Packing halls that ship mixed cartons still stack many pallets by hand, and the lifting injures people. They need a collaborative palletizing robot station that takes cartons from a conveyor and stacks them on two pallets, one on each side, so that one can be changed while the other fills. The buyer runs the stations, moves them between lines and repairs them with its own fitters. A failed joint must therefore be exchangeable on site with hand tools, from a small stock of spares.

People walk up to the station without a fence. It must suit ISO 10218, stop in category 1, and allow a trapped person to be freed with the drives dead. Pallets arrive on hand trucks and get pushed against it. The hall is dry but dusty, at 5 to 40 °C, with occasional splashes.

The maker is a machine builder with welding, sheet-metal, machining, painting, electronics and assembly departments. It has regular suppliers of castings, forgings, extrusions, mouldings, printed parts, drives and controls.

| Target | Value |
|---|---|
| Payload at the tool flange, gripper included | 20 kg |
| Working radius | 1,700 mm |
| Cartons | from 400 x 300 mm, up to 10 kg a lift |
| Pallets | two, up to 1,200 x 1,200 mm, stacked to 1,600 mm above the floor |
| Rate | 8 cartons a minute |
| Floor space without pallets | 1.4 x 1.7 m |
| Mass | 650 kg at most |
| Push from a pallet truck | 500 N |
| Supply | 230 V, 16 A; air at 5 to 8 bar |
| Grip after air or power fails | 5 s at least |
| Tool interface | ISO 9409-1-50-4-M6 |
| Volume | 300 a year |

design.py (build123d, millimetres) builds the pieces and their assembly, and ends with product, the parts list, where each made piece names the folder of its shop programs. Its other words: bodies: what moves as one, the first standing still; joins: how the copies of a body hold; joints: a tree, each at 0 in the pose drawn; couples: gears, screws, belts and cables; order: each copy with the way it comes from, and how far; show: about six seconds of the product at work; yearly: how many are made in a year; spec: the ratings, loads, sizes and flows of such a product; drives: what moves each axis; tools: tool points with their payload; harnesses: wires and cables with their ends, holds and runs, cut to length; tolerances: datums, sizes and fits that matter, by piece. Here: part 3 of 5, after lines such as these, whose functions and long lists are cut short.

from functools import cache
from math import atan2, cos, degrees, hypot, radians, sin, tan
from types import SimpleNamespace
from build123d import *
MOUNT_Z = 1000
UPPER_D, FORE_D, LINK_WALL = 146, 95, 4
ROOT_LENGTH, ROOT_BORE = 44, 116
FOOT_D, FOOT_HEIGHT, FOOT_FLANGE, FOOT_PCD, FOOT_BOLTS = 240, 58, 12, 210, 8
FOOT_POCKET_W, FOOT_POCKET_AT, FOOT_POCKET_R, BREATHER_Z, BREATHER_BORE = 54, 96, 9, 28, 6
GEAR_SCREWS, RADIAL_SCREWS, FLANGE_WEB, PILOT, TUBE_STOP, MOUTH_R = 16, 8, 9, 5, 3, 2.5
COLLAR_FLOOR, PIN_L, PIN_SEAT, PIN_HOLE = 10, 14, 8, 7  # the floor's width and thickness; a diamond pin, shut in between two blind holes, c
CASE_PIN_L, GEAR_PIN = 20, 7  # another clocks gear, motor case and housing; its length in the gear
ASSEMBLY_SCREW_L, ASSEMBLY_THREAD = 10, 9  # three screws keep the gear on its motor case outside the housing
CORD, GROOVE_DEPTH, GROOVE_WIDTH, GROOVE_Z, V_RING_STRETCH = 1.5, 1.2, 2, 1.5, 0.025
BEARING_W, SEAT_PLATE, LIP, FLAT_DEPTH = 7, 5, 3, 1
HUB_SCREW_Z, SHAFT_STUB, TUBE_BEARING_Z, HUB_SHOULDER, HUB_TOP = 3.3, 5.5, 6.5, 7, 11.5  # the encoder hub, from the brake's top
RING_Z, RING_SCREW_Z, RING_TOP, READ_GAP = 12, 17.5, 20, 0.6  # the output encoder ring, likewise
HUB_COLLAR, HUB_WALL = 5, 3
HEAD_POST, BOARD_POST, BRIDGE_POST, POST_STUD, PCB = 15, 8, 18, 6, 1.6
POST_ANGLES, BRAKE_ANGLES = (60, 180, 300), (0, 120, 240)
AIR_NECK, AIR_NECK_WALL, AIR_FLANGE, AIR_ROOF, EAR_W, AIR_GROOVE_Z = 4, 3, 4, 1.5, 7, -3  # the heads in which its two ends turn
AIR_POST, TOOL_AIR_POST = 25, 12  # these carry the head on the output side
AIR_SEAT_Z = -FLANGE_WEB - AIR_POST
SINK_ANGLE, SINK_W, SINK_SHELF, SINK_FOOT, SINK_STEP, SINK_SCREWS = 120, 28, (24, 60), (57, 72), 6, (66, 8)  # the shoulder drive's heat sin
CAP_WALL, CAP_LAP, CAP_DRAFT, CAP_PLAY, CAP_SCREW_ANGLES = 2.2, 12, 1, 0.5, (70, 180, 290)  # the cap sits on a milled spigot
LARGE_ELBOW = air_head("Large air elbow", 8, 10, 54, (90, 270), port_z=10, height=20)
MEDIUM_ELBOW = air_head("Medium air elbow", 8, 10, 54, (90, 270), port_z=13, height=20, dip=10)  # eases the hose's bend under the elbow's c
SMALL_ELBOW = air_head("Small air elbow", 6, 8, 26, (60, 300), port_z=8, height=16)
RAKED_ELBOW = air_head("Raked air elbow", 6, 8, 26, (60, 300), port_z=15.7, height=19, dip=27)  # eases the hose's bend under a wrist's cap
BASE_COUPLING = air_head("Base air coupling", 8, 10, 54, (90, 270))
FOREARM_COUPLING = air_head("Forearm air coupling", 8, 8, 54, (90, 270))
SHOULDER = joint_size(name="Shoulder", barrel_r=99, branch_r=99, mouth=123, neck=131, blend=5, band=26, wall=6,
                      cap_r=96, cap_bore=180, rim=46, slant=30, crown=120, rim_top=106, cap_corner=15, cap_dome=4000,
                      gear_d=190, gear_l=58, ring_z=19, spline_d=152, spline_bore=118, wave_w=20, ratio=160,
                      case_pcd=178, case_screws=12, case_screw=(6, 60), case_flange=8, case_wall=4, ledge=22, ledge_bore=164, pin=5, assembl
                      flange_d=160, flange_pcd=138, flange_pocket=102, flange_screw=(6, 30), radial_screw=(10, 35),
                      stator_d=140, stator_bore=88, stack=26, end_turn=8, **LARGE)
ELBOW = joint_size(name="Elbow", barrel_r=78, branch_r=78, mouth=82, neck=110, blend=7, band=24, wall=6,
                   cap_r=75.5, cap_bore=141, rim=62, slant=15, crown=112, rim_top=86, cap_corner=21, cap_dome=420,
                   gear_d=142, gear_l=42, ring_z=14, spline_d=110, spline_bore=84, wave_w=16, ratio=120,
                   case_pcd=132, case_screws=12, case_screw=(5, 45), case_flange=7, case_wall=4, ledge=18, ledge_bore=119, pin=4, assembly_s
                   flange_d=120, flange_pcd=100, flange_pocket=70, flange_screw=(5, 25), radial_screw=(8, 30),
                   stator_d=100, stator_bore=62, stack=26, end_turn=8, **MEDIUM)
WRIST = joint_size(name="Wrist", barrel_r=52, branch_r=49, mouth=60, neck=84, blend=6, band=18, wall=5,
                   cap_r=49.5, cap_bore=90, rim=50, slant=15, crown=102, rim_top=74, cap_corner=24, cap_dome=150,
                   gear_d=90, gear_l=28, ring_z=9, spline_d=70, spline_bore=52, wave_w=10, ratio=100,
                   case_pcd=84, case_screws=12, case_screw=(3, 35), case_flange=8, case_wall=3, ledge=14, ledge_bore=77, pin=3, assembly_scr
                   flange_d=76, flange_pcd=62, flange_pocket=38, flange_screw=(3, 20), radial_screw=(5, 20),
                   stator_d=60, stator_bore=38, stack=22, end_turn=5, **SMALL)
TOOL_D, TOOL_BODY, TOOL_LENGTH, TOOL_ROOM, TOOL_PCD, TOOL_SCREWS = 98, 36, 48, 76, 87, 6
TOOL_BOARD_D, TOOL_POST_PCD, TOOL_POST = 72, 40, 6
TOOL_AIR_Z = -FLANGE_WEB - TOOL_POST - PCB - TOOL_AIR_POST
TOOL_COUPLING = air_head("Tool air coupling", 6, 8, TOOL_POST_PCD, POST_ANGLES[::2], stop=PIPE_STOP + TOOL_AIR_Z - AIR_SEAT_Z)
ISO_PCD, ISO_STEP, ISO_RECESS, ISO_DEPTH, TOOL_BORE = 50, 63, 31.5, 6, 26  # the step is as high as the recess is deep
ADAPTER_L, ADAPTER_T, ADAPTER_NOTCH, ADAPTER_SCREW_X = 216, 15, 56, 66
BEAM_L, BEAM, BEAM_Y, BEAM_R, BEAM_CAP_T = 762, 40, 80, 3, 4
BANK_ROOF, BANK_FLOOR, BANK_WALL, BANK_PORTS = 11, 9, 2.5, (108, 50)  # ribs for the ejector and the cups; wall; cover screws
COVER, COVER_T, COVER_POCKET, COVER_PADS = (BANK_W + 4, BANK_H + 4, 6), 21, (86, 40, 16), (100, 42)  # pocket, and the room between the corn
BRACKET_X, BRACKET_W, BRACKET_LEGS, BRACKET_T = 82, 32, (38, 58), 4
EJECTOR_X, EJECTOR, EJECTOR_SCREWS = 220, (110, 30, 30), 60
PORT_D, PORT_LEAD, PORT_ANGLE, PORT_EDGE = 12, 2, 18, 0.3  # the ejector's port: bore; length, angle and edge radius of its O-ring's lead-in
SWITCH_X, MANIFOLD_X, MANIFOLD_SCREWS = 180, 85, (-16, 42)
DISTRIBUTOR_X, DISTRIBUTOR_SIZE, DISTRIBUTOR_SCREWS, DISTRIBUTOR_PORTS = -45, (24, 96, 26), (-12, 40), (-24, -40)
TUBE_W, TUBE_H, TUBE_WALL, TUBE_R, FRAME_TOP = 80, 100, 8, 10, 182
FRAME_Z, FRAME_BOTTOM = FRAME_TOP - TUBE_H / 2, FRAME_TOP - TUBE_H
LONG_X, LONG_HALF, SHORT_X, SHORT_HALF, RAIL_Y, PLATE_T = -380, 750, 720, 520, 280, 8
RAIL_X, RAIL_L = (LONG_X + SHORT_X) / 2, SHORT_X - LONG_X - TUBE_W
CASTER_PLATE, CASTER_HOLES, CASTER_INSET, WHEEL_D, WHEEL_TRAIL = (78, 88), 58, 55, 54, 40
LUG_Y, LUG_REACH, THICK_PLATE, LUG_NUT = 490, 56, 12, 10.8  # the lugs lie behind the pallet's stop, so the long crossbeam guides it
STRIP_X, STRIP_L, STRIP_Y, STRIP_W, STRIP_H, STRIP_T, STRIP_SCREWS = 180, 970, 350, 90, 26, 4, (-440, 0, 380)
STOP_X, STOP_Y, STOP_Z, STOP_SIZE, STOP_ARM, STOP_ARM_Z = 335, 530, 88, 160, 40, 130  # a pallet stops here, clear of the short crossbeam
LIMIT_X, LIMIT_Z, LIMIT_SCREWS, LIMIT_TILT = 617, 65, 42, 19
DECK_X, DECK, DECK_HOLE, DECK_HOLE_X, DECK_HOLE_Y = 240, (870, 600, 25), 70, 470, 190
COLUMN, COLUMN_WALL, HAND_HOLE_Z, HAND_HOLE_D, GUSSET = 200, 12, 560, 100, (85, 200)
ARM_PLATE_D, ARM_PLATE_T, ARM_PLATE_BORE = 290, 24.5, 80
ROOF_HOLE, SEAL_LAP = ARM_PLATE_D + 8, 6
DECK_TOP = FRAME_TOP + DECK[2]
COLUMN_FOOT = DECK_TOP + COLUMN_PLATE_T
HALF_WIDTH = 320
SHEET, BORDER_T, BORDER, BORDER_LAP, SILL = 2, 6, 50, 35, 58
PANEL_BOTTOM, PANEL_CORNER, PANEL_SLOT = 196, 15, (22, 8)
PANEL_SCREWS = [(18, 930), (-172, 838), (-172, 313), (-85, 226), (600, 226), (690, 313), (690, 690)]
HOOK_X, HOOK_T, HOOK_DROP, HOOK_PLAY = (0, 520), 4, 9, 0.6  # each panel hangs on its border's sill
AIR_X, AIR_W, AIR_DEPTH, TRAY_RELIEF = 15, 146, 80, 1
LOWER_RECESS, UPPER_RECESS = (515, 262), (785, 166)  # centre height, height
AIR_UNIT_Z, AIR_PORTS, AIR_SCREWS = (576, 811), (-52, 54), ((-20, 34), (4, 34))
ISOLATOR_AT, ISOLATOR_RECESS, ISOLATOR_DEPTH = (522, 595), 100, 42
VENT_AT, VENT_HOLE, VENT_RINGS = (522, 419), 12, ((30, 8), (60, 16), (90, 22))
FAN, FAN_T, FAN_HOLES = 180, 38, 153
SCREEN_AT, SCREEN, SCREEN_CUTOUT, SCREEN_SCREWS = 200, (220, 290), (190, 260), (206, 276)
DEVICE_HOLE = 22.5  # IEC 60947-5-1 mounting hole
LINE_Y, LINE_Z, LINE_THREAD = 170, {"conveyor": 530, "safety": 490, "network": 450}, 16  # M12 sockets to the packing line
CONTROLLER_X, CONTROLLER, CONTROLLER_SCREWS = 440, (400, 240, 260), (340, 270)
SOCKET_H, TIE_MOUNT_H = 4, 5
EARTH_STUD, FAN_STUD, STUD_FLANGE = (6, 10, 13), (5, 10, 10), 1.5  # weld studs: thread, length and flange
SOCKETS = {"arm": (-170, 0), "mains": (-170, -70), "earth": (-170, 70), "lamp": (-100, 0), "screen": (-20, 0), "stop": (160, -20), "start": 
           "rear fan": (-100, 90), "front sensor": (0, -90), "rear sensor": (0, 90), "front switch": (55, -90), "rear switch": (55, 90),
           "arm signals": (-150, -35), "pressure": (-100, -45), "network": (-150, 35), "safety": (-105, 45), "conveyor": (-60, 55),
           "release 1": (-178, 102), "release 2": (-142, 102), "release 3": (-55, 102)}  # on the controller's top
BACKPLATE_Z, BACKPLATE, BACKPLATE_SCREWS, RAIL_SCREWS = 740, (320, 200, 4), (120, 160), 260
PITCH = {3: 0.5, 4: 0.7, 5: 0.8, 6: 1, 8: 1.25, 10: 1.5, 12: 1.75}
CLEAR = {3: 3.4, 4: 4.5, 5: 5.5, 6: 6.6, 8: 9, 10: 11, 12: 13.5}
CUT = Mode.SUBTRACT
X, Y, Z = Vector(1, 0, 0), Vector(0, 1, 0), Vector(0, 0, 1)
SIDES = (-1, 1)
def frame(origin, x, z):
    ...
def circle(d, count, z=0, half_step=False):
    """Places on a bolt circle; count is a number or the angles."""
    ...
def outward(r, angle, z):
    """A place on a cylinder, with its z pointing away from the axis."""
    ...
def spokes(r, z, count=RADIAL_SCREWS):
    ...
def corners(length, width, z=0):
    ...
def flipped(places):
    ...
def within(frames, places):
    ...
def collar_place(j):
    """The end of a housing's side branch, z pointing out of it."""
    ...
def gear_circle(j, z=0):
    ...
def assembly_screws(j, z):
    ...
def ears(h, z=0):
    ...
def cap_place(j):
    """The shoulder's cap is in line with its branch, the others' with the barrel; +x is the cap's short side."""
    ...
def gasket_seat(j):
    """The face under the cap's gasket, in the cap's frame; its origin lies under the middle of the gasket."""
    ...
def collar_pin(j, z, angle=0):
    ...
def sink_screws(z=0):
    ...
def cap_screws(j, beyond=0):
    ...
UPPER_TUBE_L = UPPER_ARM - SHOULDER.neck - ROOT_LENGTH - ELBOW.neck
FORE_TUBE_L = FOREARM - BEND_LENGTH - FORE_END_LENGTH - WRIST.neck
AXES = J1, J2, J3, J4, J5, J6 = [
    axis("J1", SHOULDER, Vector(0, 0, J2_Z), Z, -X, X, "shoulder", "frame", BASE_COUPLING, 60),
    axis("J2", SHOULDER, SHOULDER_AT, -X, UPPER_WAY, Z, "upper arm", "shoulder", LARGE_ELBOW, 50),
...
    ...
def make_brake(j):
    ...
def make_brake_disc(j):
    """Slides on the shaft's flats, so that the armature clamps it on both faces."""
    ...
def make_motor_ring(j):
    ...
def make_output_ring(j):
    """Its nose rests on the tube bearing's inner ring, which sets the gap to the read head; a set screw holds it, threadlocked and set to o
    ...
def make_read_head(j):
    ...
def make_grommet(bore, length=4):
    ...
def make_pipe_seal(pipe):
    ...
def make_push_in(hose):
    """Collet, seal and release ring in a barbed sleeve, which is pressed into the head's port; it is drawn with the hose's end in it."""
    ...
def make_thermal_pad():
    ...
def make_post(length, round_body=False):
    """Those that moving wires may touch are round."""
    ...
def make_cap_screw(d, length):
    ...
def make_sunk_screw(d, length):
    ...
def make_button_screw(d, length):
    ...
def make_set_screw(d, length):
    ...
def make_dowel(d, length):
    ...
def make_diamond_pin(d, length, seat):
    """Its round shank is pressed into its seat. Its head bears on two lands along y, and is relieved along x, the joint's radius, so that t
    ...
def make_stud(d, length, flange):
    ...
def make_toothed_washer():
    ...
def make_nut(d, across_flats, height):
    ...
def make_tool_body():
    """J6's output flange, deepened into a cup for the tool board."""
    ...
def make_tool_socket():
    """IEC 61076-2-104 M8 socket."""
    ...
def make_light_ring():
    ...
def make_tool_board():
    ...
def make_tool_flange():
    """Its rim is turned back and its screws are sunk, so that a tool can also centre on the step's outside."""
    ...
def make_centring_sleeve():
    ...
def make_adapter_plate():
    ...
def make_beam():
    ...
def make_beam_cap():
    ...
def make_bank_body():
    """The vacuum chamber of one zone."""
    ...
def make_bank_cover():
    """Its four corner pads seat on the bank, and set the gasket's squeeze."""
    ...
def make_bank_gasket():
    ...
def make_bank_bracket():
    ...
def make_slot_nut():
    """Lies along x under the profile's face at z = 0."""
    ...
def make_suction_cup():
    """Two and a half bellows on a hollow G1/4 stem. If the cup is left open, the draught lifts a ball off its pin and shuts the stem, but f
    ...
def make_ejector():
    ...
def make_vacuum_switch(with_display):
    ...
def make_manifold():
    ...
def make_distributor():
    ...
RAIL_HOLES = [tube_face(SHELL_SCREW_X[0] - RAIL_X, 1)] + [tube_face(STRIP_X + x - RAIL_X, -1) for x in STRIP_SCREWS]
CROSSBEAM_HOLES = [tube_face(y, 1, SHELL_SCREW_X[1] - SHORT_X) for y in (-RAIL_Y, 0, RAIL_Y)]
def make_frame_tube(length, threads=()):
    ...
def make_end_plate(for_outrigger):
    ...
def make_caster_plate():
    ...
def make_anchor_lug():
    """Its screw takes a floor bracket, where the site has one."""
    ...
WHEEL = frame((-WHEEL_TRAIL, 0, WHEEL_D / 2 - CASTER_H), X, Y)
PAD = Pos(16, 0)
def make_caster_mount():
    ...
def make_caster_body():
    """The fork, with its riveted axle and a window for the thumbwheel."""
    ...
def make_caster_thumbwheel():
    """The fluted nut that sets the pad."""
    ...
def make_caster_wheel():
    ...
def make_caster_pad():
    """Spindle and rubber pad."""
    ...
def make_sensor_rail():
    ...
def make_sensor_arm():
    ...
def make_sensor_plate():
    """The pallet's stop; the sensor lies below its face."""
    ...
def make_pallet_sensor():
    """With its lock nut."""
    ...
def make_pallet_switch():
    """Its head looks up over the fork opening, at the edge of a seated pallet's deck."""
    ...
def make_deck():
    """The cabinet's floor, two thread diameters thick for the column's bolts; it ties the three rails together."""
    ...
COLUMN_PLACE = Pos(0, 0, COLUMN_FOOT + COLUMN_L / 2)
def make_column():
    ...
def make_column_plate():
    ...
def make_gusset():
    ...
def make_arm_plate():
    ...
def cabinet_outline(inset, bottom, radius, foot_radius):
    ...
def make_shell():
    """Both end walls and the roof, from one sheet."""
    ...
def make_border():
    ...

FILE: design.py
def make_side_panel(front):
    with BuildPart() as panel:
        extrude(cabinet_outline(BORDER, PANEL_BOTTOM, PANEL_CORNER, 3), SHEET)
        with BuildSketch():
            with Locations(*PANEL_SCREWS):
                SlotOverall(*PANEL_SLOT, rotation=90)
            with Locations(VENT_AT):
                Circle(VENT_HOLE / 2)
                for radius, count in VENT_RINGS:
                    with PolarLocations(radius, count):
                        Circle(VENT_HOLE / 2)
            if front:
                for z, height in (LOWER_RECESS, UPPER_RECESS):
                    with Locations((AIR_X, z)):
                        RectangleRounded(AIR_W, height, 2)
                with Locations(ISOLATOR_AT):
                    RectangleRounded(ISOLATOR_RECESS, ISOLATOR_RECESS, 2)
        extrude(amount=SHEET, mode=CUT)
    return panel.part


def make_panel_hook():
    """x runs inward from the panel, and y up from the sill."""
    throat = BORDER_T + HOOK_PLAY
    with BuildPart() as hook:
        with BuildSketch():
            Polygon((0, 0), (throat, 0), (throat, 4 - HOOK_DROP), (throat + 2, -HOOK_DROP), (throat + 9, -HOOK_DROP), (throat + 9, 10), (4, 24), (0, 24), align=None)
        extrude(amount=HOOK_T)
    return hook.part


def tray(width, height, depth):
    """Four walls folded up from a floor whose inner face is z = 0; the sizes are inner ones, and the corners are relieved."""
    for plane, across, along in ((Plane.XZ, width, height), (Plane.YZ, height, width)):
        with BuildSketch(plane) as channel:
            with Locations((0, depth)):
                RectangleRounded(across + 2 * SHEET, 2 * (depth + SHEET), 2 * SHEET)
                RectangleRounded(across, 2 * depth, SHEET, mode=CUT)
                Rectangle(2 * across, 2 * depth, align=(Align.CENTER, Align.MIN), mode=CUT)
        extrude(channel.sketch, along / 2 - SHEET - TRAY_RELIEF, both=True)


def make_air_recess(recess, unit_z):
    centre, height = recess
    with BuildPart() as box:
        tray(AIR_W, height, AIR_DEPTH)
        holes(20, SHEET, [Pos(x, unit_z - centre) for x in AIR_PORTS])
        holes(CLEAR[4], SHEET, [Pos(x, unit_z - centre + y) for x, y in AIR_SCREWS])
    return box.part


def make_isolator_recess():
    with BuildPart() as box:
        tray(ISOLATOR_RECESS, ISOLATOR_RECESS, ISOLATOR_DEPTH)
        holes(DEVICE_HOLE, SHEET)
    return box.part


def make_electrical_plate():
    t = BACKPLATE[2]
    with BuildPart() as plate:
        slab(*BACKPLATE[:2], 0, t, 5)
        holes(CLEAR[6], t, corners(*BACKPLATE_SCREWS, t))
        holes(4, t, [Pos(s * RAIL_SCREWS / 2, 0, t) for s in SIDES])
    return plate.part


# ======== Cabinet: bought units
def make_roof_seal():
    """A ring of T-profile: its stem is squeezed between arm plate and roof, and its head laps both."""
    inner, outer = ARM_PLATE_D / 2 - 0.3, ROOF_HOLE / 2 + 0.3
    with BuildPart() as seal:
        turn([(inner - SEAL_LAP, 0), (inner, 0), (inner, -6), (inner + 1.5, -9), (outer - 1.5, -9), (outer, -6), (outer, 0), (outer + SEAL_LAP, 0),
              (outer + SEAL_LAP, 1), (outer, 2), (inner, 2), (inner - SEAL_LAP, 1)], 0)
    return seal.part


def make_air_unit():
    """Filter and regulator on a wall bracket; their elbow fittings pass back through the recess."""
    off = 36
    first, second = frame((-20, 0, off), X, Y), frame((25, 0, off), X, Y)
    with BuildPart() as unit:
        slab(48, 44, -20, 20, 6, first)
        turn([(0, -101), (4, -101), (4, -94), (19, -94, 12), (19, -20), (0, -20)], 0, at=first)
        slab(38, 38, -22, 8, 6, second)
        turn([(0, -72), (14, -72, 8), (14, 14), (12, 14), (11, 33, 4), (0, 33)], 0, at=second)
        slab(44, 54, 0, 3, 3, Pos(-8, 15))
        slab(20, 20, 3, off, at=Pos(0, -2))
        rod(14, AIR_PORTS[0] - 8, AIR_PORTS[1] + 8, [frame((0, 0, off), Y, X)])
        rod(13, 0, off, [Pos(x, 0) for x in AIR_PORTS])
        rod(17, -14, 10, [Pos(x, 0) for x in AIR_PORTS])
        rod(CLEAR[4], 0, 3, [Pos(*at) for at in AIR_SCREWS], CUT)
    return unit.part


def make_isolator_plate():
    with BuildPart() as plate:
        slab(66, 66, 0, 6, 4)
        rod(22, -14, 0)
        rod(8.1, -14, 6, mode=CUT)
    return plate.part


def make_isolator_knob():
    with BuildPart() as knob:
        turn([(0, -16), (4, -16), (4, 6), (28, 6), (27, 18, 3), (0, 18)], 0)
        slab(52, 13, 18, 34, 5)
    return knob.part


def make_contact_block(length, width, depth):
    """Screws on a control's barrel from behind the sheet."""
    with BuildPart() as block:
        slab(length, width, -SHEET - depth, -SHEET, 3)
        holes(22, 16)
    return block.part


def make_button_collar(height, shroud=0):
    with BuildPart() as piece:
        turn([(6.05, -14), (11, -14), (11, 0), (15, 0), (15, height), (6.05, height)])
        if shroud:
            ring(25, 30, height - 2, shroud)
    return piece.part


def make_button(d, z0, z1):
    with BuildPart() as button:
        turn([(0, -8), (6, -8), (6, z0), (d / 2, z0), (d / 2, z1, 0.6 * (z1 - z0)), (0, z1)], 0)
    return button.part


def make_lamp():
    with BuildPart() as lamp:
        turn([(0, -14), (11, -14), (11, 0), (23, 0), (23, 48, 21), (0, 48)], 0)
    return lamp.part


def make_inlet(thread, d, length):
    with BuildPart() as inlet:
        turn([(0, -20), (thread / 2, -20), (thread / 2, 0), (thread / 2 + 3, 0), (thread / 2 + 3, 5), (d / 2, 5), (d / 2, length), (d / 2 - 2, length), (d / 2 - 2, 8), (0, 8)], 0)
    return inlet.part


def make_screen():
    with BuildPart() as screen:
        slab(*SCREEN, 0, 3, 6)
        slab(SCREEN_CUTOUT[0] - 2, SCREEN_CUTOUT[1] - 2, -36, 0, 4)
        slab(140, 220, 2.5, 3, mode=CUT)
        countersunk(4, 3, corners(*SCREEN_SCREWS, 3), 0)
    return screen.part


def make_fan():
    """Both fans blow filtered air in; it leaves by the gap round the deck."""
    with BuildPart() as fan:
        slab(FAN + 14, FAN + 14, 0, 4, 10)
        rod(FAN + 12, 0, 2.5, mode=CUT)
        ring(FAN - 8, FAN, 4, FAN_T, 0)
        rod(70, 4, FAN_T)
        for k in range(5):
            slab(56, 34, -1, 1, at=Rot(Z=72 * k) * Pos(55, 0, 22) * Rot(X=35))
        rod(CLEAR[5], 0, 4, corners(FAN_HOLES, FAN_HOLES), CUT)
        rod(FAN_STUD[2] + 1, 0, STUD_FLANGE + 0.3, corners(FAN_HOLES, FAN_HOLES), CUT)
        for radius, count in VENT_RINGS[1:2]:
            rod(9, 0, 4, circle(2 * radius - 28, count) + circle(2 * radius, count) + circle(2 * radius + 32, count), CUT)
    return fan.part


def make_controller():
    length, width, height = CONTROLLER
    with BuildPart() as controller:
        slab(length, width, 0, height, 6)
        slab(length - 20, width + 56, 0, 3, 4)
        holes(CLEAR[6], 3, corners(*CONTROLLER_SCREWS, 3))
        for name, (x, y) in SOCKETS.items():
            slab(44 if name == "arm" else 30, 24, height, height + SOCKET_H, 2, Pos(x, y))
    return controller.part


def din_rail_room():
    """The foot of a rail device, with a barb on each side."""
    slab(200, 34, 0, 7.5, mode=CUT)
    slab(200, 35, 6.5, 7.5, mode=CUT)


def make_din_rail():
    """EN 60715 top-hat rail, 35 x 7.5."""
    length = RAIL_SCREWS + 24
    with BuildPart() as rail:
        slab(length, 27, 0, 7.5)
        slab(length, 35, 6.5, 7.5)
        slab(length, 25, 1, 7.5, mode=CUT)
        rod(CLEAR[4], 0, 1, [Pos(s * RAIL_SCREWS / 2, 0) for s in SIDES], CUT)
    return rail.part


def make_breaker():
    with BuildPart() as breaker:
        slab(36, 82, 3, 52)
        slab(36, 45, 52, 74)
        slab(30, 8, 74, 84, 2)
        din_rail_room()
    return breaker.part


def make_pressure_switch():
    with BuildPart() as switch:
        slab(24, 50, 3, 46, 2)
        rod(17, -35, 35, [frame((0, 0, 30), X, Y)])
        din_rail_room()
    return switch.part


def make_tie_mount():
    with BuildPart() as mount:
        slab(20, 20, 0, 2, 2)
        slab(10, 8, 2, TIE_MOUNT_H)
        slab(5, 8, 2, 3.6, mode=CUT)
    return mount.part


def make_terminals(width):
    with BuildPart() as terminals:
        slab(width, 60, 3, 46)
        din_rail_room()
    return terminals.part


# ======== Assembly
FOOT = Pos(0, 0, MOUNT_Z)
# Kind and place of each axis' two air heads, on its output side and on its bridge; that on J1's bridge looks toward the cap
OUTPUT_HEADS = [(a.head, a.out * (Pos(0, 0, TOOL_AIR_Z) * Rot(X=180) * Rot(Z=120) if a is J6 else Pos(0, 0, AIR_SEAT_Z) * air_turn(a.size))) for a in AXES]
BRIDGE_HEADS = [(a.size.air, a.at * Pos(0, 0, a.size.air_z) * Rot(Z=180 if a is J1 else 0)) for a in AXES]
AIR_HEADS = OUTPUT_HEADS + BRIDGE_HEADS
PIPE_SEAL = Pos(0, 0, AIR_GROOVE_Z + GROOVE_WIDTH / 2)
EARTH_PLACES = [place for _, place in EARTH_STUDS.values()]
FLANGE = TOOL * Pos(0, 0, -TOOL_LENGTH)
CAP_SEAT = CAP_PLAY + CAP_WALL + (CAP_LAP / 2 + 2) * tan(radians(CAP_DRAFT))
COLLARS = {"Shoulder": [a.at * collar_place(SHOULDER) for a in (J1, J2)], "Elbow": [BEND * Rot(X=180)], "Wrist": [a.at * collar_place(WRIST) for a in (J4, J5, J6)]}


def placed(piece, places):
    return [place * piece for place in places]


def housed(j, places=(Location(),)):
    """The places in every housing of one size."""
    return within([a.at for a in AXES if a.size is j], places)


def driven(j, places=(Location(),), among=AXES):
    """The places on every output side of one size."""
    return within([a.out for a in among if a.size is j], places)


def flange_screws(j):
    return driven(j, flipped(gear_circle(j, j.flange_screw[0] + 1 - j.band)), AXES[:5])


def on_axis(j, *heights):
    return housed(j, [Pos(0, 0, z) for z in heights])


def pin_places(j):
    """The dowels of one size: in the output flanges, and in the link's spigot."""
    spigots = {"Shoulder": [ROOT], "Elbow": [], "Wrist": [FORE_END]}[j.name]
    return flipped(driven(j, collar_pin(j, PIN_SEAT - j.band), AXES[:5]) + within(spigots, collar_pin(j, 1 + PIN_SEAT - j.collar, 180)))


def case_pins(j):
    return housed(j, circle(j.case_pcd, 1, j.gear_l - GEAR_PIN))


def gear_keepers(j):
    return housed(j, assembly_screws(j, j.ledge_z - j.assembly_screw - 0.5))


def head_places(kind):
    return [place for h, place in AIR_HEADS if h is kind]


def post_places(a, z):
    return within([a.at], circle(a.size.post_pcd, POST_ANGLES, z))


if __name__ == "__main__":
    assembly = Compound(children=[
        frame((LONG_X, 0, FRAME_Z), X, -Y) * make_frame_tube(2 * (LONG_HALF - PLATE_T)),  # Long crossbeam-1
        frame((SHORT_X, 0, FRAME_Z), X, -Y) * make_frame_tube(2 * (SHORT_HALF - PLATE_T), CROSSBEAM_HOLES),  # Short crossbeam-1
        *placed(make_frame_tube(RAIL_L, RAIL_HOLES), [frame((RAIL_X, y, FRAME_Z), Y, X) for y in (-RAIL_Y, RAIL_Y, 0)]),  # Rail

        *placed(make_end_plate(True), [frame((LONG_X, s * (LONG_HALF - PLATE_T), FRAME_Z), X * -s, Y * s) for s in SIDES]),  # Outrigger plate
        *placed(make_end_plate(False), [frame((SHORT_X, s * (SHORT_HALF - PLATE_T), FRAME_Z), X * -s, Y * s) for s in SIDES]),  # End plate
        *placed(make_caster_plate(), CASTERS),  # Caster plate
        *placed(make_anchor_lug(), LUGS),  # Anchor lug
        *placed(make_nut(12, 18, LUG_NUT), flipped(LUGS)),  # Anchor nut
        *placed(make_cap_screw(12, 30), within(flipped(LUGS), [Pos(0, 0, LUG_NUT)])),  # Anchor screw
        *placed(make_sensor_arm(), within(STOP_PLATES, [Pos(0, STOP_ARM_Z - STOP_Z, (HALF_WIDTH - STOP_Y - THICK_PLATE) / 2)])),  # Sensor arm
        *placed(make_sensor_plate(), within(STOP_PLATES, [Pos(0, 0, -THICK_PLATE)])),  # Sensor plate
        Pos(DECK_X, 0, FRAME_TOP) * make_deck(),  # Deck-1
        Pos(0, 0, DECK_TOP) * make_column_plate(),  # Column plate-1
        *placed(make_cap_screw(12, 45), within([Pos(0, 0, COLUMN_FOOT)], COLUMN_SCREWS)),  # Column screw
        COLUMN_PLACE * make_column(),  # Column-1
        *placed(make_gusset(), [Rot(Z=a) * frame((COLUMN / 2, PLATE_T / 2, COLUMN_FOOT), X, -Y) for a in range(0, 360, 90)]),  # Gusset
        Pos(0, 0, MOUNT_Z - ARM_PLATE_T) * make_arm_plate(),  # Arm plate-1
        *placed(make_caster_mount(), CASTERS),  # Caster mount
        *placed(make_caster_body(), CASTERS),  # Caster body
        *placed(make_caster_thumbwheel(), within(CASTERS, [PAD])),  # Caster thumbwheel
        *placed(make_caster_wheel(), within(CASTERS, [WHEEL])),  # Caster wheel
        *placed(make_caster_pad(), within(CASTERS, [PAD])),  # Caster pad
        *placed(make_cap_screw(6, 12), within(CASTERS, flipped(corners(CASTER_HOLES, CASTER_HOLES, -5)))),  # Caster screw
        *placed(make_sensor_rail(), STRIPS),  # Sensor rail
        *placed(make_cap_screw(8, 12), flipped([Pos(STRIP_X + x, s * RAIL_Y, FRAME_BOTTOM - STRIP_T) for s in SIDES for x in STRIP_SCREWS])),  # Sensor rail screw
        *placed(make_pallet_sensor(), STOP_PLATES),  # Pallet sensor
        *placed(make_pallet_switch(), LIMITS),  # Pallet switch
        *placed(make_cap_screw(4, 10), within(LIMITS, [Pos(s * LIMIT_SCREWS / 2, 0, 6) for s in SIDES])),  # Pallet switch screw
        Location() * make_shell(),  # Shell-1
        *placed(make_cap_screw(8, 12), SHELL_SCREWS),  # Shell screw
        FOOT * make_roof_seal(),  # Roof seal-1
        *placed(make_border(), [FRONT * Pos(0, 0, -BORDER_T), FRONT * Pos(0, 0, -2 * HALF_WIDTH)]),  # Border
        FRONT * make_side_panel(True),  # Front panel-1
        FRONT * Pos(0, 0, -2 * HALF_WIDTH - SHEET) * make_side_panel(False),  # Rear panel-1
        *placed(make_panel_hook(), HOOKS),  # Panel hook
        *placed(make_button_screw(6, 8), [frame((x, s * (HALF_WIDTH + SHEET), z), X, Y * s) for s in SIDES for x, z in PANEL_SCREWS]),  # Panel screw
        FRONT * Pos(AIR_X, LOWER_RECESS[0], -AIR_DEPTH) * make_air_recess(LOWER_RECESS, AIR_UNIT_Z[0]),  # Lower recess-1
        FRONT * Pos(AIR_X, UPPER_RECESS[0], -AIR_DEPTH) * make_air_recess(UPPER_RECESS, AIR_UNIT_Z[1]),  # Upper recess-1
        ISOLATOR * make_isolator_recess(),  # Isolator recess-1
        *placed(make_air_unit(), AIR_UNITS),  # Air unit
        *placed(make_cap_screw(4, 10), within(AIR_UNITS, [Pos(*at, 3) for at in AIR_SCREWS])),  # Air unit screw
        *placed(make_nut(4, 7, 3.2), within(AIR_UNITS, flipped([Pos(*at, -SHEET) for at in AIR_SCREWS]))),  # Air unit nut
        ISOLATOR * make_isolator_plate(),  # Isolator plate-1
        ISOLATOR * make_isolator_knob(),  # Isolator knob-1
        ISOLATOR * make_contact_block(50, 56, 50),  # Isolator block-1
        *placed(make_fan(), FANS),  # Fan
        *placed(make_stud(*FAN_STUD), within(FANS, corners(FAN_HOLES, FAN_HOLES))),  # Fan stud
        *placed(make_nut(5, 8, 4.7), within(FANS, corners(FAN_HOLES, FAN_HOLES, 4))),  # Fan nut
        BUTTONS[0] * make_button_collar(9),  # Stop collar-1
        BUTTONS[0] * make_button(38, 15, 26),  # Stop button-1
        BUTTONS[1] * make_button_collar(5),  # Start collar-1
        BUTTONS[1] * make_button(28, 8, 13),  # Start button-1
        BUTTONS[0] * make_contact_block(40, 30, 42),  # Stop contacts-1
        BUTTONS[1] * make_contact_block(40, 30, 42),  # Start contacts-1
        *placed(make_button_collar(3, 12), RELEASES),  # Release collar
        *placed(make_button(24, 6, 11), RELEASES),  # Release button
        *placed(make_contact_block(40, 30, 42), RELEASES),  # Release contacts
        LAMP * make_lamp(),  # Status lamp-1
        MAINS_INLET * make_inlet(22, 22, 30),  # Mains inlet-1
        *placed(make_nut(22, 27, 5), within([LAMP, MAINS_INLET], [Pos(0, 0, -SHEET - 5)])),  # Ring nut
        AIR_INLET * make_inlet(14, 12, 22),  # Air inlet-1
        AIR_INLET * Pos(0, 0, -SHEET - 4) * make_nut(14, 19, 4),  # Air inlet nut-1
        *placed(make_inlet(LINE_THREAD, 14, 14), LINE_SOCKETS[:2]),  # Line socket
        LINE_SOCKETS[2] * make_inlet(LINE_THREAD, 14, 14),  # Network socket-1
        *placed(make_nut(LINE_THREAD, 19, 4), within(LINE_SOCKETS, [Pos(0, 0, -SHEET - 4)])),  # Line socket nut
        SCREEN_PLACE * make_screen(),  # Touch screen-1
        *placed(make_sunk_screw(4, 10), within([SCREEN_PLACE], corners(*SCREEN_SCREWS, 3))),  # Screen screw
        *placed(make_nut(4, 7, 3.2), within([SCREEN_PLACE], flipped(corners(*SCREEN_SCREWS, -SHEET)))),  # Screen nut
        CONTROLLER_PLACE * make_controller(),  # Controller-1
        *placed(make_cap_screw(6, 12), within([CONTROLLER_PLACE], corners(*CONTROLLER_SCREWS, 3))),  # Controller screw
        BACKPLATE_PLACE * make_electrical_plate(),  # Electrical plate-1
        *placed(make_cap_screw(6, 12), within([DIN_RAIL], corners(*BACKPLATE_SCREWS))),  # Plate screw
        *placed(make_stud(*EARTH_STUD), EARTH_PLACES),  # Earth stud
        *placed(make_toothed_washer(), within(EARTH_PLACES, [Pos(0, 0, STUD_FLANGE + 1)])),  # Earth lock washer
        *placed(make_nut(6, 10, 5.2), within(EARTH_PLACES, [Pos(0, 0, STUD_FLANGE + 1.7)])),  # Earth nut
        *placed(make_tie_mount(), [place for _, place in TIE_MOUNTS.values()]),  # Tie mount
        HAND_HOLE * make_grommet(HAND_HOLE_D, COLUMN_WALL),  # Column grommet-1
        *placed(make_grommet(DECK_HOLE, DECK[2]), [Pos(DECK_HOLE_X, s * DECK_HOLE_Y, DECK_TOP) for s in SIDES]),  # Deck grommet
        DIN_RAIL * make_din_rail(),  # DIN rail-1
        *placed(make_cap_screw(4, 6), within([DIN_RAIL], [Pos(s * RAIL_SCREWS / 2, 0, 1) for s in SIDES])),  # DIN rail screw
        PRESSURE_SWITCH * make_pressure_switch(),  # Pressure switch-1
        BREAKER * make_breaker(),  # Breaker-1
        TERMINALS * make_terminals(30),  # Terminal block-1
        EARTH_BAR * make_terminals(42),  # Earth terminal-1
        FOOT * make_foot(),  # Foot-1
        *placed(make_dowel(8, 24), within([FOOT], circle(FOOT_PCD, 2, -16))),  # Foot dowel
        *placed(make_cap_screw(10, 25), within([FOOT], circle(FOOT_PCD, FOOT_BOLTS, FOOT_FLANGE, True))),  # Foot bolt
        FOOT * outward(FOOT_POCKET_AT, 270, BREATHER_Z) * make_breather(),  # Breather-1
        ROOT * make_root_collar(),  # Root collar-1
        ROOT * Pos(0, 0, ROOT_LENGTH) * make_link_tube(UPPER_D, UPPER_TUBE_L),  # Upper arm tube-1
        BEND * make_forearm_bend(),  # Forearm bend-1
        BEND * BEND_END * make_link_tube(FORE_D, FORE_TUBE_L),  # Forearm tube-1
        FORE_END * make_forearm_end(),  # Forearm end-1
        *placed(make_housing(SHOULDER), housed(SHOULDER)),  # Shoulder housing
        *placed(make_housing(ELBOW), housed(ELBOW)),  # Elbow housing
        *placed(make_housing(WRIST), housed(WRIST)),  # Wrist housing
        *placed(make_motor_case(SHOULDER), housed(SHOULDER)),  # Shoulder motor case
        *placed(make_motor_case(ELBOW), housed(ELBOW)),  # Elbow motor case
        *placed(make_motor_case(WRIST), housed(WRIST)),  # Wrist motor case
        *placed(make_bearing_seat(SHOULDER), housed(SHOULDER)),  # Shoulder bearing seat
        *placed(make_bearing_seat(ELBOW), housed(ELBOW)),  # Elbow bearing seat
        *placed(make_bearing_seat(WRIST), housed(WRIST)),  # Wrist bearing seat
        *placed(make_shaft(SHOULDER), housed(SHOULDER)),  # Shoulder shaft
        *placed(make_shaft(ELBOW), housed(ELBOW)),  # Elbow shaft
        *placed(make_shaft(WRIST), housed(WRIST)),  # Wrist shaft
        *placed(make_flexspline(SHOULDER), housed(SHOULDER)),  # Shoulder flexspline
        *placed(make_flexspline(ELBOW), housed(ELBOW)),  # Elbow flexspline
        *placed(make_flexspline(WRIST), housed(WRIST)),  # Wrist flexspline
        *placed(make_wave_generator(SHOULDER), housed(SHOULDER)),  # Shoulder wave generator
        *placed(make_wave_generator(ELBOW), housed(ELBOW)),  # Elbow wave generator
        *placed(make_wave_generator(WRIST), housed(WRIST)),  # Wrist wave generator
        *placed(make_stator(SHOULDER), housed(SHOULDER)),  # Shoulder stator
        *placed(make_stator(ELBOW), housed(ELBOW)),  # Elbow stator
        *placed(make_stator(WRIST), housed(WRIST)),  # Wrist stator
        *placed(make_rotor(SHOULDER), housed(SHOULDER)),  # Shoulder rotor
        *placed(make_rotor(ELBOW), housed(ELBOW)),  # Elbow rotor
        *placed(make_rotor(WRIST), housed(WRIST)),  # Wrist rotor
        *placed(make_cap_screw(*SHOULDER.case_screw), housed(SHOULDER, flipped(circle(SHOULDER.case_pcd, SHOULDER.case_screws, SHOULDER.ring_z, True)))),  # Shoulder case screw
        *placed(make_cap_screw(*ELBOW.case_screw), housed(ELBOW, flipped(circle(ELBOW.case_pcd, ELBOW.case_screws, ELBOW.ring_z, True)))),  # Elbow case screw
        *placed(make_cap_screw(*WRIST.case_screw), housed(WRIST, flipped(circle(WRIST.case_pcd, WRIST.case_screws, WRIST.ring_z, True)))),  # Wrist case screw
        *placed(make_cap_screw(SHOULDER.assembly_screw, ASSEMBLY_SCREW_L), gear_keepers(SHOULDER)),  # Shoulder assembly screw
        *placed(make_cap_screw(ELBOW.assembly_screw, ASSEMBLY_SCREW_L), gear_keepers(ELBOW)),  # Elbow assembly screw
        *placed(make_cap_screw(WRIST.assembly_screw, ASSEMBLY_SCREW_L), gear_keepers(WRIST)),  # Wrist assembly screw
        *placed(make_diamond_pin(SHOULDER.pin, CASE_PIN_L, GEAR_PIN), case_pins(SHOULDER)),  # Shoulder case dowel
        *placed(make_diamond_pin(ELBOW.pin, CASE_PIN_L, GEAR_PIN), case_pins(ELBOW)),  # Elbow case dowel
        *placed(make_diamond_pin(WRIST.pin, CASE_PIN_L, GEAR_PIN), case_pins(WRIST)),  # Wrist case dowel
        *placed(make_cap_gasket(SHOULDER), housed(SHOULDER, [cap_place(SHOULDER) * gasket_seat(SHOULDER)])),  # Shoulder cap gasket
        *placed(make_cap_gasket(ELBOW), housed(ELBOW, [cap_place(ELBOW) * gasket_seat(ELBOW)])),  # Elbow cap gasket
        *placed(make_cap_gasket(WRIST), housed(WRIST, [cap_place(WRIST) * gasket_seat(WRIST)])),  # Wrist cap gasket
        *placed(make_cap(SHOULDER), housed(SHOULDER, [cap_place(SHOULDER)])),  # Shoulder cap
        *placed(make_cap(ELBOW), housed(ELBOW, [cap_place(ELBOW)])),  # Elbow cap
        *placed(make_cap(WRIST), housed(WRIST, [cap_place(WRIST)])),  # Wrist cap
        *placed(make_button_screw(3, 8), [a.at * cap_place(a.size) * p for a in AXES for p in cap_screws(a.size, CAP_SEAT)]),  # Cap screw
        *placed(make_circular_spline(SHOULDER), driven(SHOULDER)),  # Shoulder circular spline
        *placed(make_circular_spline(ELBOW), driven(ELBOW)),  # Elbow circular spline
        *placed(make_circular_spline(WRIST), driven(WRIST)),  # Wrist circular spline
        *placed(make_cable_tube(SHOULDER), driven(SHOULDER)),  # Shoulder cable tube
        *placed(make_cable_tube(ELBOW), driven(ELBOW)),  # Elbow cable tube
        *placed(make_cable_tube(WRIST), driven(WRIST)),  # Wrist cable tube
        *placed(make_o_ring(SHOULDER.spline_bore), driven(SHOULDER, [Pos(0, 0, GROOVE_Z + GROOVE_WIDTH / 2)])),  # Shoulder O-ring
        *placed(make_o_ring(ELBOW.spline_bore), driven(ELBOW, [Pos(0, 0, GROOVE_Z + GROOVE_WIDTH / 2)])),  # Elbow O-ring
        *placed(make_o_ring(WRIST.spline_bore), driven(WRIST, [Pos(0, 0, GROOVE_Z + GROOVE_WIDTH / 2)])),  # Wrist O-ring
        *placed(make_output_flange(SHOULDER), driven(SHOULDER, among=AXES[:5])),  # Shoulder output flange
        *placed(make_output_flange(ELBOW), driven(ELBOW, among=AXES[:5])),  # Elbow output flange
        *placed(make_output_flange(WRIST), driven(WRIST, among=AXES[:5])),  # Wrist output flange
        *placed(make_cap_screw(*SHOULDER.flange_screw), flange_screws(SHOULDER)),  # Shoulder flange screw
        *placed(make_cap_screw(*ELBOW.flange_screw), flange_screws(ELBOW)),  # Elbow flange screw
        *placed(make_cap_screw(*WRIST.flange_screw), flange_screws(WRIST)),  # Wrist flange screw
        *placed(make_sunk_screw(*SHOULDER.radial_screw), within(COLLARS[SHOULDER.name], spokes(SHOULDER.band_r - 1, -SHOULDER.band / 2))),  # Shoulder collar screw
        *placed(make_sunk_screw(*ELBOW.radial_screw), within(COLLARS[ELBOW.name], spokes(ELBOW.band_r - 1, -ELBOW.band / 2))),  # Elbow collar screw
        *placed(make_sunk_screw(*WRIST.radial_screw), within(COLLARS[WRIST.name], spokes(WRIST.band_r - 1, -WRIST.band / 2))),  # Wrist collar screw
        *placed(make_sunk_screw(*SHOULDER.radial_screw), within([FOOT], spokes(FOOT_POCKET_AT - 1, FOOT_HEIGHT - SHOULDER.band / 2))),  # Foot collar screw
        *placed(make_band(SHOULDER), COLLARS[SHOULDER.name]),  # Shoulder band
        *placed(make_band(ELBOW), COLLARS[ELBOW.name]),  # Elbow band
        *placed(make_band(WRIST), COLLARS[WRIST.name]),  # Wrist band
        *placed(make_diamond_pin(SHOULDER.pin, PIN_L, PIN_SEAT), pin_places(SHOULDER)),  # Shoulder dowel
        *placed(make_diamond_pin(ELBOW.pin, PIN_L, PIN_SEAT), pin_places(ELBOW)),  # Elbow dowel
        *placed(make_diamond_pin(WRIST.pin, PIN_L, PIN_SEAT), pin_places(WRIST)),  # Wrist dowel
        *placed(make_bearing_ring(SHOULDER, True), on_axis(SHOULDER, SHOULDER.bearing_z, SHOULDER.wall_z)),  # Large bearing outer ring
        *placed(make_bearing_ring(ELBOW, True), on_axis(ELBOW, ELBOW.bearing_z, ELBOW.wall_z)),  # Medium bearing outer ring
        *placed(make_bearing_ring(WRIST, True), on_axis(WRIST, WRIST.bearing_z, WRIST.wall_z)),  # Small bearing outer ring
        *placed(make_bearing_ring(SHOULDER, False), on_axis(SHOULDER, SHOULDER.bearing_z, SHOULDER.wall_z)),  # Large bearing inner ring
        *placed(make_bearing_ring(ELBOW, False), on_axis(ELBOW, ELBOW.bearing_z, ELBOW.wall_z)),  # Medium bearing inner ring
        *placed(make_bearing_ring(WRIST, False), on_axis(WRIST, WRIST.bearing_z, WRIST.wall_z)),  # Small bearing inner ring
        *placed(make_lip_seal(SHOULDER), on_axis(SHOULDER, SHOULDER.seal_z)),  # Large lip seal
        *placed(make_lip_seal(ELBOW), on_axis(ELBOW, ELBOW.seal_z)),  # Medium lip seal
        *placed(make_lip_seal(WRIST), on_axis(WRIST, WRIST.seal_z)),  # Small lip seal
        *placed(make_brake(SHOULDER), on_axis(SHOULDER, SHOULDER.back_z)),  # Large brake
        *placed(make_brake(ELBOW), on_axis(ELBOW, ELBOW.back_z)),  # Medium brake
        *placed(make_brake(WRIST), on_axis(WRIST, WRIST.back_z)),  # Small brake
        *placed(make_brake_disc(SHOULDER), on_axis(SHOULDER, SHOULDER.back_z)),  # Large brake disc
        *placed(make_brake_disc(ELBOW), on_axis(ELBOW, ELBOW.back_z)),  # Medium brake disc
        *placed(make_brake_disc(WRIST), on_axis(WRIST, WRIST.back_z)),  # Small brake disc
        *placed(make_encoder_hub(SHOULDER), on_axis(SHOULDER, SHOULDER.brake_top)),  # Large encoder hub
        *placed(make_encoder_hub(ELBOW), on_axis(ELBOW, ELBOW.brake_top)),  # Medium encoder hub
        *placed(make_encoder_hub(WRIST), on_axis(WRIST, WRIST.brake_top)),  # Small encoder hub
        *placed(make_tube_bearing_ring(SHOULDER, True), on_axis(SHOULDER, SHOULDER.brake_top + TUBE_BEARING_Z)),  # Large tube bearing outer ring
        *placed(make_tube_bearing_ring(ELBOW, True), on_axis(ELBOW, ELBOW.brake_top + TUBE_BEARING_Z)),  # Medium tube bearing outer ring
        *placed(make_tube_bearing_ring(WRIST, True), on_axis(WRIST, WRIST.brake_top + TUBE_BEARING_Z)),  # Small tube bearing outer ring
        *placed(make_tube_bearing_ring(SHOULDER, False), on_axis(SHOULDER, SHOULDER.brake_top + TUBE_BEARING_Z)),  # Large tube bearing inner ring
        *placed(make_tube_bearing_ring(ELBOW, False), on_axis(ELBOW, ELBOW.brake_top + TUBE_BEARING_Z)),  # Medium tube bearing inner ring
        *placed(make_tube_bearing_ring(WRIST, False), on_axis(WRIST, WRIST.brake_top + TUBE_BEARING_Z)),  # Small tube bearing inner ring
        *placed(make_motor_ring(SHOULDER), on_axis(SHOULDER, SHOULDER.brake_top)),  # Large motor encoder ring
        *placed(make_motor_ring(ELBOW), on_axis(ELBOW, ELBOW.brake_top)),  # Medium motor encoder ring
        *placed(make_motor_ring(WRIST), on_axis(WRIST, WRIST.brake_top)),  # Small motor encoder ring
        *placed(make_output_ring(SHOULDER), on_axis(SHOULDER, SHOULDER.brake_top)),  # Large output encoder ring
        *placed(make_output_ring(ELBOW), on_axis(ELBOW, ELBOW.brake_top)),  # Medium output encoder ring
        *placed(make_output_ring(WRIST), on_axis(WRIST, WRIST.brake_top)),  # Small output encoder ring
        *placed(make_read_head(SHOULDER), on_axis(SHOULDER, SHOULDER.head_z)),  # Large encoder head
        *placed(make_read_head(ELBOW), on_axis(ELBOW, ELBOW.head_z)),  # Medium encoder head
        *placed(make_read_head(WRIST), on_axis(WRIST, WRIST.head_z)),  # Small encoder head
        *placed(make_drive_board(SHOULDER), on_axis(SHOULDER, SHOULDER.board_z)),  # Large drive board
        *placed(make_drive_board(ELBOW), on_axis(ELBOW, ELBOW.board_z)),  # Medium drive board
        *placed(make_drive_board(WRIST), on_axis(WRIST, WRIST.board_z)),  # Small drive board
        *placed(make_wire_bridge(SHOULDER), on_axis(SHOULDER, SHOULDER.bridge_z)),  # Large wire bridge
        *placed(make_wire_bridge(ELBOW), on_axis(ELBOW, ELBOW.bridge_z)),  # Medium wire bridge
        *placed(make_wire_bridge(WRIST), on_axis(WRIST, WRIST.bridge_z)),  # Small wire bridge
        *placed(make_cap_screw(*SHOULDER.brake_screw), housed(SHOULDER, circle(SHOULDER.post_pcd, BRAKE_ANGLES, SHOULDER.brake_top))),  # Large brake screw
        *placed(make_cap_screw(*ELBOW.brake_screw), housed(ELBOW, circle(ELBOW.post_pcd, BRAKE_ANGLES, ELBOW.brake_top))),  # Medium brake screw
        *placed(make_cap_screw(*WRIST.brake_screw), housed(WRIST, circle(WRIST.post_pcd, BRAKE_ANGLES, WRIST.brake_top))),  # Small brake screw
        *placed(make_tube_guard(SHOULDER), driven(SHOULDER, [Pos(0, 0, SHOULDER.tube_end)])),  # Large tube guard
        *placed(make_tube_guard(ELBOW), driven(ELBOW, [Pos(0, 0, ELBOW.tube_end)])),  # Medium tube guard
        *placed(make_tube_guard(WRIST), driven(WRIST, [Pos(0, 0, WRIST.tube_end)])),  # Small tube guard
        *placed(make_counterface(), on_axis(WRIST, WRIST.wave_z)),  # Wrist counterface
        *placed(make_v_ring(SHOULDER), driven(SHOULDER, [Pos(0, 0, SHOULDER.wave_z)])),  # Large V-ring seal
        *placed(make_v_ring(ELBOW), driven(ELBOW, [Pos(0, 0, ELBOW.wave_z)])),  # Medium V-ring seal
        *placed(make_v_ring(WRIST), driven(WRIST, [Pos(0, 0, WRIST.wave_z)])),  # Small V-ring seal
        *placed(make_set_screw(3, HUB_COLLAR + FLAT_DEPTH), [a.at * outward(a.size.hub_d / 2 + HUB_COLLAR, 180, a.size.brake_top + HUB_SCREW_Z) for a in AXES]),  # Hub screw
        *placed(make_set_screw(3, HUB_WALL), [a.at * outward(a.size.tube_d / 2 + HUB_WALL, 0, a.size.brake_top + RING_SCREW_Z) for a in AXES]),  # Ring screw
        *placed(make_heat_sink(), housed(SHOULDER, [SINK])),  # Heat sink
        *placed(make_cap_screw(4, 45), housed(SHOULDER, within([SINK], sink_screws(SHOULDER.sink_h - SINK_STEP)))),  # Heat sink screw
        *placed(make_thermal_pad(), housed(SHOULDER, [SINK * Pos(0, 0, SHOULDER.sink_h)])),  # Thermal pad
        *placed(make_air_pipe(SHOULDER), driven(SHOULDER)),  # Shoulder air pipe
        *placed(make_air_pipe(ELBOW), driven(ELBOW)),  # Elbow air pipe
        *placed(make_air_pipe(WRIST), driven(WRIST)),  # Wrist air pipe
        *placed(make_air_head(LARGE_ELBOW), head_places(LARGE_ELBOW)),  # Large air elbow
        *placed(make_air_head(MEDIUM_ELBOW), head_places(MEDIUM_ELBOW)),  # Medium air elbow
        *placed(make_air_head(SMALL_ELBOW), head_places(SMALL_ELBOW)),  # Small air elbow
        *placed(make_air_head(RAKED_ELBOW), head_places(RAKED_ELBOW)),  # Raked air elbow
        *placed(make_air_head(BASE_COUPLING), head_places(BASE_COUPLING)),  # Base air coupling
        *placed(make_air_head(FOREARM_COUPLING), head_places(FOREARM_COUPLING)),  # Forearm air coupling
        *placed(make_air_head(TOOL_COUPLING), head_places(TOOL_COUPLING)),  # Tool air coupling
        *placed(make_pipe_seal(LARGE_ELBOW.pipe), [place * PIPE_SEAL for h, place in AIR_HEADS if h.pipe == LARGE_ELBOW.pipe]),  # Large pipe seal
        *placed(make_pipe_seal(SMALL_ELBOW.pipe), [place * PIPE_SEAL for h, place in AIR_HEADS if h.pipe == SMALL_ELBOW.pipe]),  # Small pipe seal
        *placed(make_push_in(LARGE_ELBOW.hose), [place * h.port for h, place in AIR_HEADS if h.hose == LARGE_ELBOW.hose]),  # Large hose cartridge
        *placed(make_push_in(SMALL_ELBOW.hose), [place * h.port for h, place in AIR_HEADS if h.hose == SMALL_ELBOW.hose]),  # Small hose cartridge
        *placed(make_cap_screw(3, 8), [place * ear for h, place in AIR_HEADS for ear in ears(h, AIR_FLANGE)]),  # Air head screw
        *placed(make_post(AIR_POST, True), [a.out * place for a in AXES[:5] for place in air_post_places(a.size)]),  # Air post

        *placed(make_post(TOOL_AIR_POST, True), within([TOOL_BOARD], circle(TOOL_POST_PCD, POST_ANGLES[:2], PCB))),  # Tool air post
        *placed(make_post(HEAD_POST), [p for a in AXES for p in post_places(a, a.size.brake_top)]),  # Encoder post
        *placed(make_post(BOARD_POST), [p for a in AXES for p in post_places(a, a.size.head_z + PCB)]),  # Board post
        *placed(make_post(BRIDGE_POST), [p for a in AXES for p in post_places(a, a.size.board_z + PCB)]),  # Bridge post
        *placed(make_cap_screw(3, 8), [p for a in AXES for p in post_places(a, a.size.air_z)]),  # Board screw
        TOOL * make_tool_body(),  # Tool body-1
        *placed(make_cap_screw(3, 14), within([TOOL], flipped(gear_circle(WRIST, -FLANGE_WEB)))),  # Tool body screw
        TOOL * make_light_ring(),  # Light ring-1
        TOOL * TOOL_SOCKET * make_tool_socket(),  # Tool socket-1
        *placed(make_post(TOOL_POST), within([TOOL_BOARD], circle(TOOL_POST_PCD, POST_ANGLES, -TOOL_POST))),  # Tool board post
        TOOL_BOARD * make_tool_board(),  # Tool board-1
        *placed(make_cap_screw(3, 6), within([TOOL_BOARD], circle(TOOL_POST_PCD, POST_ANGLES[2:], PCB))),  # Tool board screw
        FLANGE * make_tool_flange(),  # Tool flange-1
        *placed(make_sunk_screw(4, 16), within([FLANGE], flipped(circle(TOOL_PCD, TOOL_SCREWS, ISO_DEPTH)))),  # Tool flange screw
        FLANGE * Pos(ISO_PCD / 2, 0, -10) * make_dowel(6, 16),  # Adapter dowel-1
        FLANGE * make_centring_sleeve(),  # Centring sleeve-1
        GRIPPER * Pos(0, 0, BEAM) * make_adapter_plate(),  # Adapter plate-1
        *placed(make_cap_screw(6, 25), within([GRIPPER], flipped(circle(ISO_PCD, 4, BEAM, True)))),  # Adapter screw
        GRIPPER * Pos(0, 0, BEAM) * Rot(X=180) * make_grommet(TOOL_BORE, ADAPTER_T + ISO_DEPTH),  # Adapter grommet-1
        *placed(make_beam(), [GRIPPER * Pos(0, s * BEAM_Y, BEAM / 2) for s in SIDES]),  # Beam
        *placed(make_beam_cap(), BEAM_ENDS),  # Beam cap
        *placed(make_cap_screw(6, 25), within([GRIPPER], corners(2 * ADAPTER_SCREW_X, 2 * BEAM_Y, BEAM + ADAPTER_T))),  # Beam screw
        *placed(make_slot_nut(), within([GRIPPER], corners(2 * ADAPTER_SCREW_X, 2 * BEAM_Y, BEAM)) + SWITCHES + within(BRACKETS, [BRACKET_TOP])),  # Beam nut
        *placed(make_slot_nut(), within(BRACKETS, [BRACKET_SIDE])),  # Bank nut
        *placed(make_bank_bracket(), BRACKETS),  # Bank bracket
        *placed(make_button_screw(6, 12), within(BRACKETS, [BRACKET_TOP * Pos(0, 0, BRACKET_T)])),  # Bracket top screw
        *placed(make_button_screw(6, 12), within(BRACKETS, [BRACKET_SIDE * Pos(0, 0, BRACKET_T)])),  # Bracket side screw
        *placed(make_bank_body(), BANKS),  # Bank body
        *placed(make_bank_gasket(), BANK_ENDS),  # Bank gasket
        *placed(make_bank_cover(), BANK_ENDS),  # Bank cover
        *placed(make_cap_screw(4, 25), within(BANK_ENDS, corners(*BANK_PORTS, COVER_T - 5))),  # Cover screw
        *placed(make_suction_cup(), within(BANKS, CUPS)),  # Suction cup
        *placed(make_ejector(), EJECTORS),  # Ejector
        *placed(make_o_ring(PORT_D), within(EJECTORS, [Pos(0, 0, -4 - GROOVE_WIDTH / 2)])),  # Ejector O-ring
        *placed(make_cap_screw(4, 35), within(EJECTORS, [Pos(0, 0, EJECTOR[2]) * p for p in EJECTOR_HOLES])),  # Ejector screw
        SWITCHES[0] * make_vacuum_switch(False),  # Vacuum switch-1
        SWITCHES[1] * make_vacuum_switch(True),  # Vacuum display-1
        *placed(make_cap_screw(6, 16), within(SWITCHES, [Pos(0, 0, 8)])),  # Vacuum switch screw
        MANIFOLD * make_manifold(),  # Manifold-1
        *placed(make_cap_screw(4, 45), within([MANIFOLD], flipped([Pos(0, y, -32) for y in MANIFOLD_SCREWS]))),  # Manifold screw
        DISTRIBUTOR * make_distributor(),  # Distributor-1
        *placed(make_cap_screw(4, 35), within([DISTRIBUTOR], flipped([Pos(0, y, -DISTRIBUTOR_SIZE[2]) for y in DISTRIBUTOR_SCREWS]))),  # Distributor screw
    ])


# ======== Pieces
WHITE, ARM_WHITE, DARK, GREY, BLACK = "#e9e9e9 paint", "#dcdcdc paint", "#3a3a3a paint", "#8e8e8e paint", "#1c1c1c plastic"
STEEL, SHEET_STEEL, ALLOY, CAST_ALLOY, PROFILE = "mild steel S235", "steel DC01", "aluminium 6061-T6", "aluminium A356", "aluminium 6063-T6"  # the foundry delivers A356 in T6
PIECES = {}


def made(material, finish, *names, **more):
    for name in names:
        PIECES[name] = {"folder": name.lower().replace(" ", "_"), "material": material, "finish": finish, **more}


def bought(what, *names, **more):
    for name in names:
        PIECES[name] = {"bought": what, **more}


def xyz(v):
    return [round(c, 4) + 0.0 for c in v]


def spot(place, x=0, y=0, z=0):
    return xyz((place * Pos(x, y, z)).position)


def way(place, x=0, y=0, z=1):
    return xyz((place * Pos(x, y, z)).position - place.position)


def threads(d, depth, places=(Location(),), pitch=None, male=False):
    return [{"male": male, "d": d, "pitch": pitch or PITCH[d], "from": spot(p), "to": spot(p, z=-depth)} for p in places]


made(STEEL, WHITE, "Long crossbeam", "Short crossbeam", "Rail", "Outrigger plate", "End plate", "Caster plate", "Anchor lug", "Sensor arm", "Sensor plate",
     "Deck", "Column plate", "Column", "Gusset", "Arm plate", "Sensor rail", "Panel hook")
made(STEEL, DARK, "Border")
made(SHEET_STEEL, DARK, "Shell")
made(SHEET_STEEL, WHITE, "Front panel", "Rear panel")
made(SHEET_STEEL, GREY, "Lower recess", "Upper recess", "Isolator recess")
made("galvanised steel DX51D", "zinc steel", "Electrical plate")
made(ALLOY, "#c4c4c4 paint", "Foot")
made(CAST_ALLOY, ARM_WHITE, "Forearm bend")
made(ALLOY, ARM_WHITE, "Root collar", "Upper arm tube", "Forearm tube", "Forearm end")
made(ALLOY, "polished aluminium", "Tool body", "Tool flange")
made(ALLOY, "aluminium", "Centring sleeve", "Adapter plate")
made("acrylic", "#55c8ee plastic", "Light ring")
made("FR4", "green plastic", "Tool board")
made(PROFILE, "aluminium", "Beam", "Bank body", "Bank bracket", "Heat sink")
made("acetal (POM)", "#4a4a4a plastic", "Bank cover")
made("foam", "black rubber", "Bank gasket")
made("acetal (POM)", "white plastic", *dict.fromkeys(h.name for h, _ in AIR_HEADS))

# Screws in the arm and the gripper are set with medium threadlocker; those in the gears are class 12.9
for size, names in {"ISO4762 M3x6": ("Tool board screw",), "ISO4762 M3x8": ("Board screw", "Air head screw"), "ISO4762 M3x14": ("Tool body screw",), "ISO4762 M4x6": ("DIN rail screw",),
                    "ISO4762 M4x10": ("Pallet switch screw", "Air unit screw"), "ISO10642 M4x16": ("Tool flange screw",), "ISO4762 M4x25": ("Cover screw",),
                    "ISO4762 M4x35": ("Ejector screw", "Distributor screw"), "ISO4762 M6x12": ("Caster screw", "Controller screw", "Plate screw"),
                    "ISO4762 M6x16": ("Vacuum switch screw",), "ISO4762 M6x25": ("Adapter screw", "Beam screw"), "ISO4762 M8x12": ("Shell screw", "Sensor rail screw"),
                    "ISO4762 M4x45": ("Heat sink screw", "Manifold screw"), "ISO4762 M12x45": ("Column screw",), "ISO7380 M6x12": ("Bracket top screw", "Bracket side screw"),
                    "ISO4026 M3x6": ("Hub screw",), "ISO4026 M3x3": ("Ring screw",), "ISO4032 M12": ("Anchor nut",),
                    "ISO10642 M4x10": ("Screen screw",), "ISO2338 8x24": ("Foot dowel",), "ISO2338 6x16": ("Adapter dowel",),
                    "ISO4032 M4": ("Air unit nut", "Screen nut"), "ISO4032 M5": ("Fan nut",), "ISO4032 M6": ("Earth nut",)}.items():
    bought(size, *names)
bought("ISO4762 M10x25", "Foot bolt", finish="zinc steel")
bought("ISO10642 M10x35", "Foot collar screw", finish="zinc steel")
bought("ISO4762 M12x30", "Anchor screw", finish="blackened steel")
bought("ISO7380 M6x8", "Panel screw", finish="blackened steel")
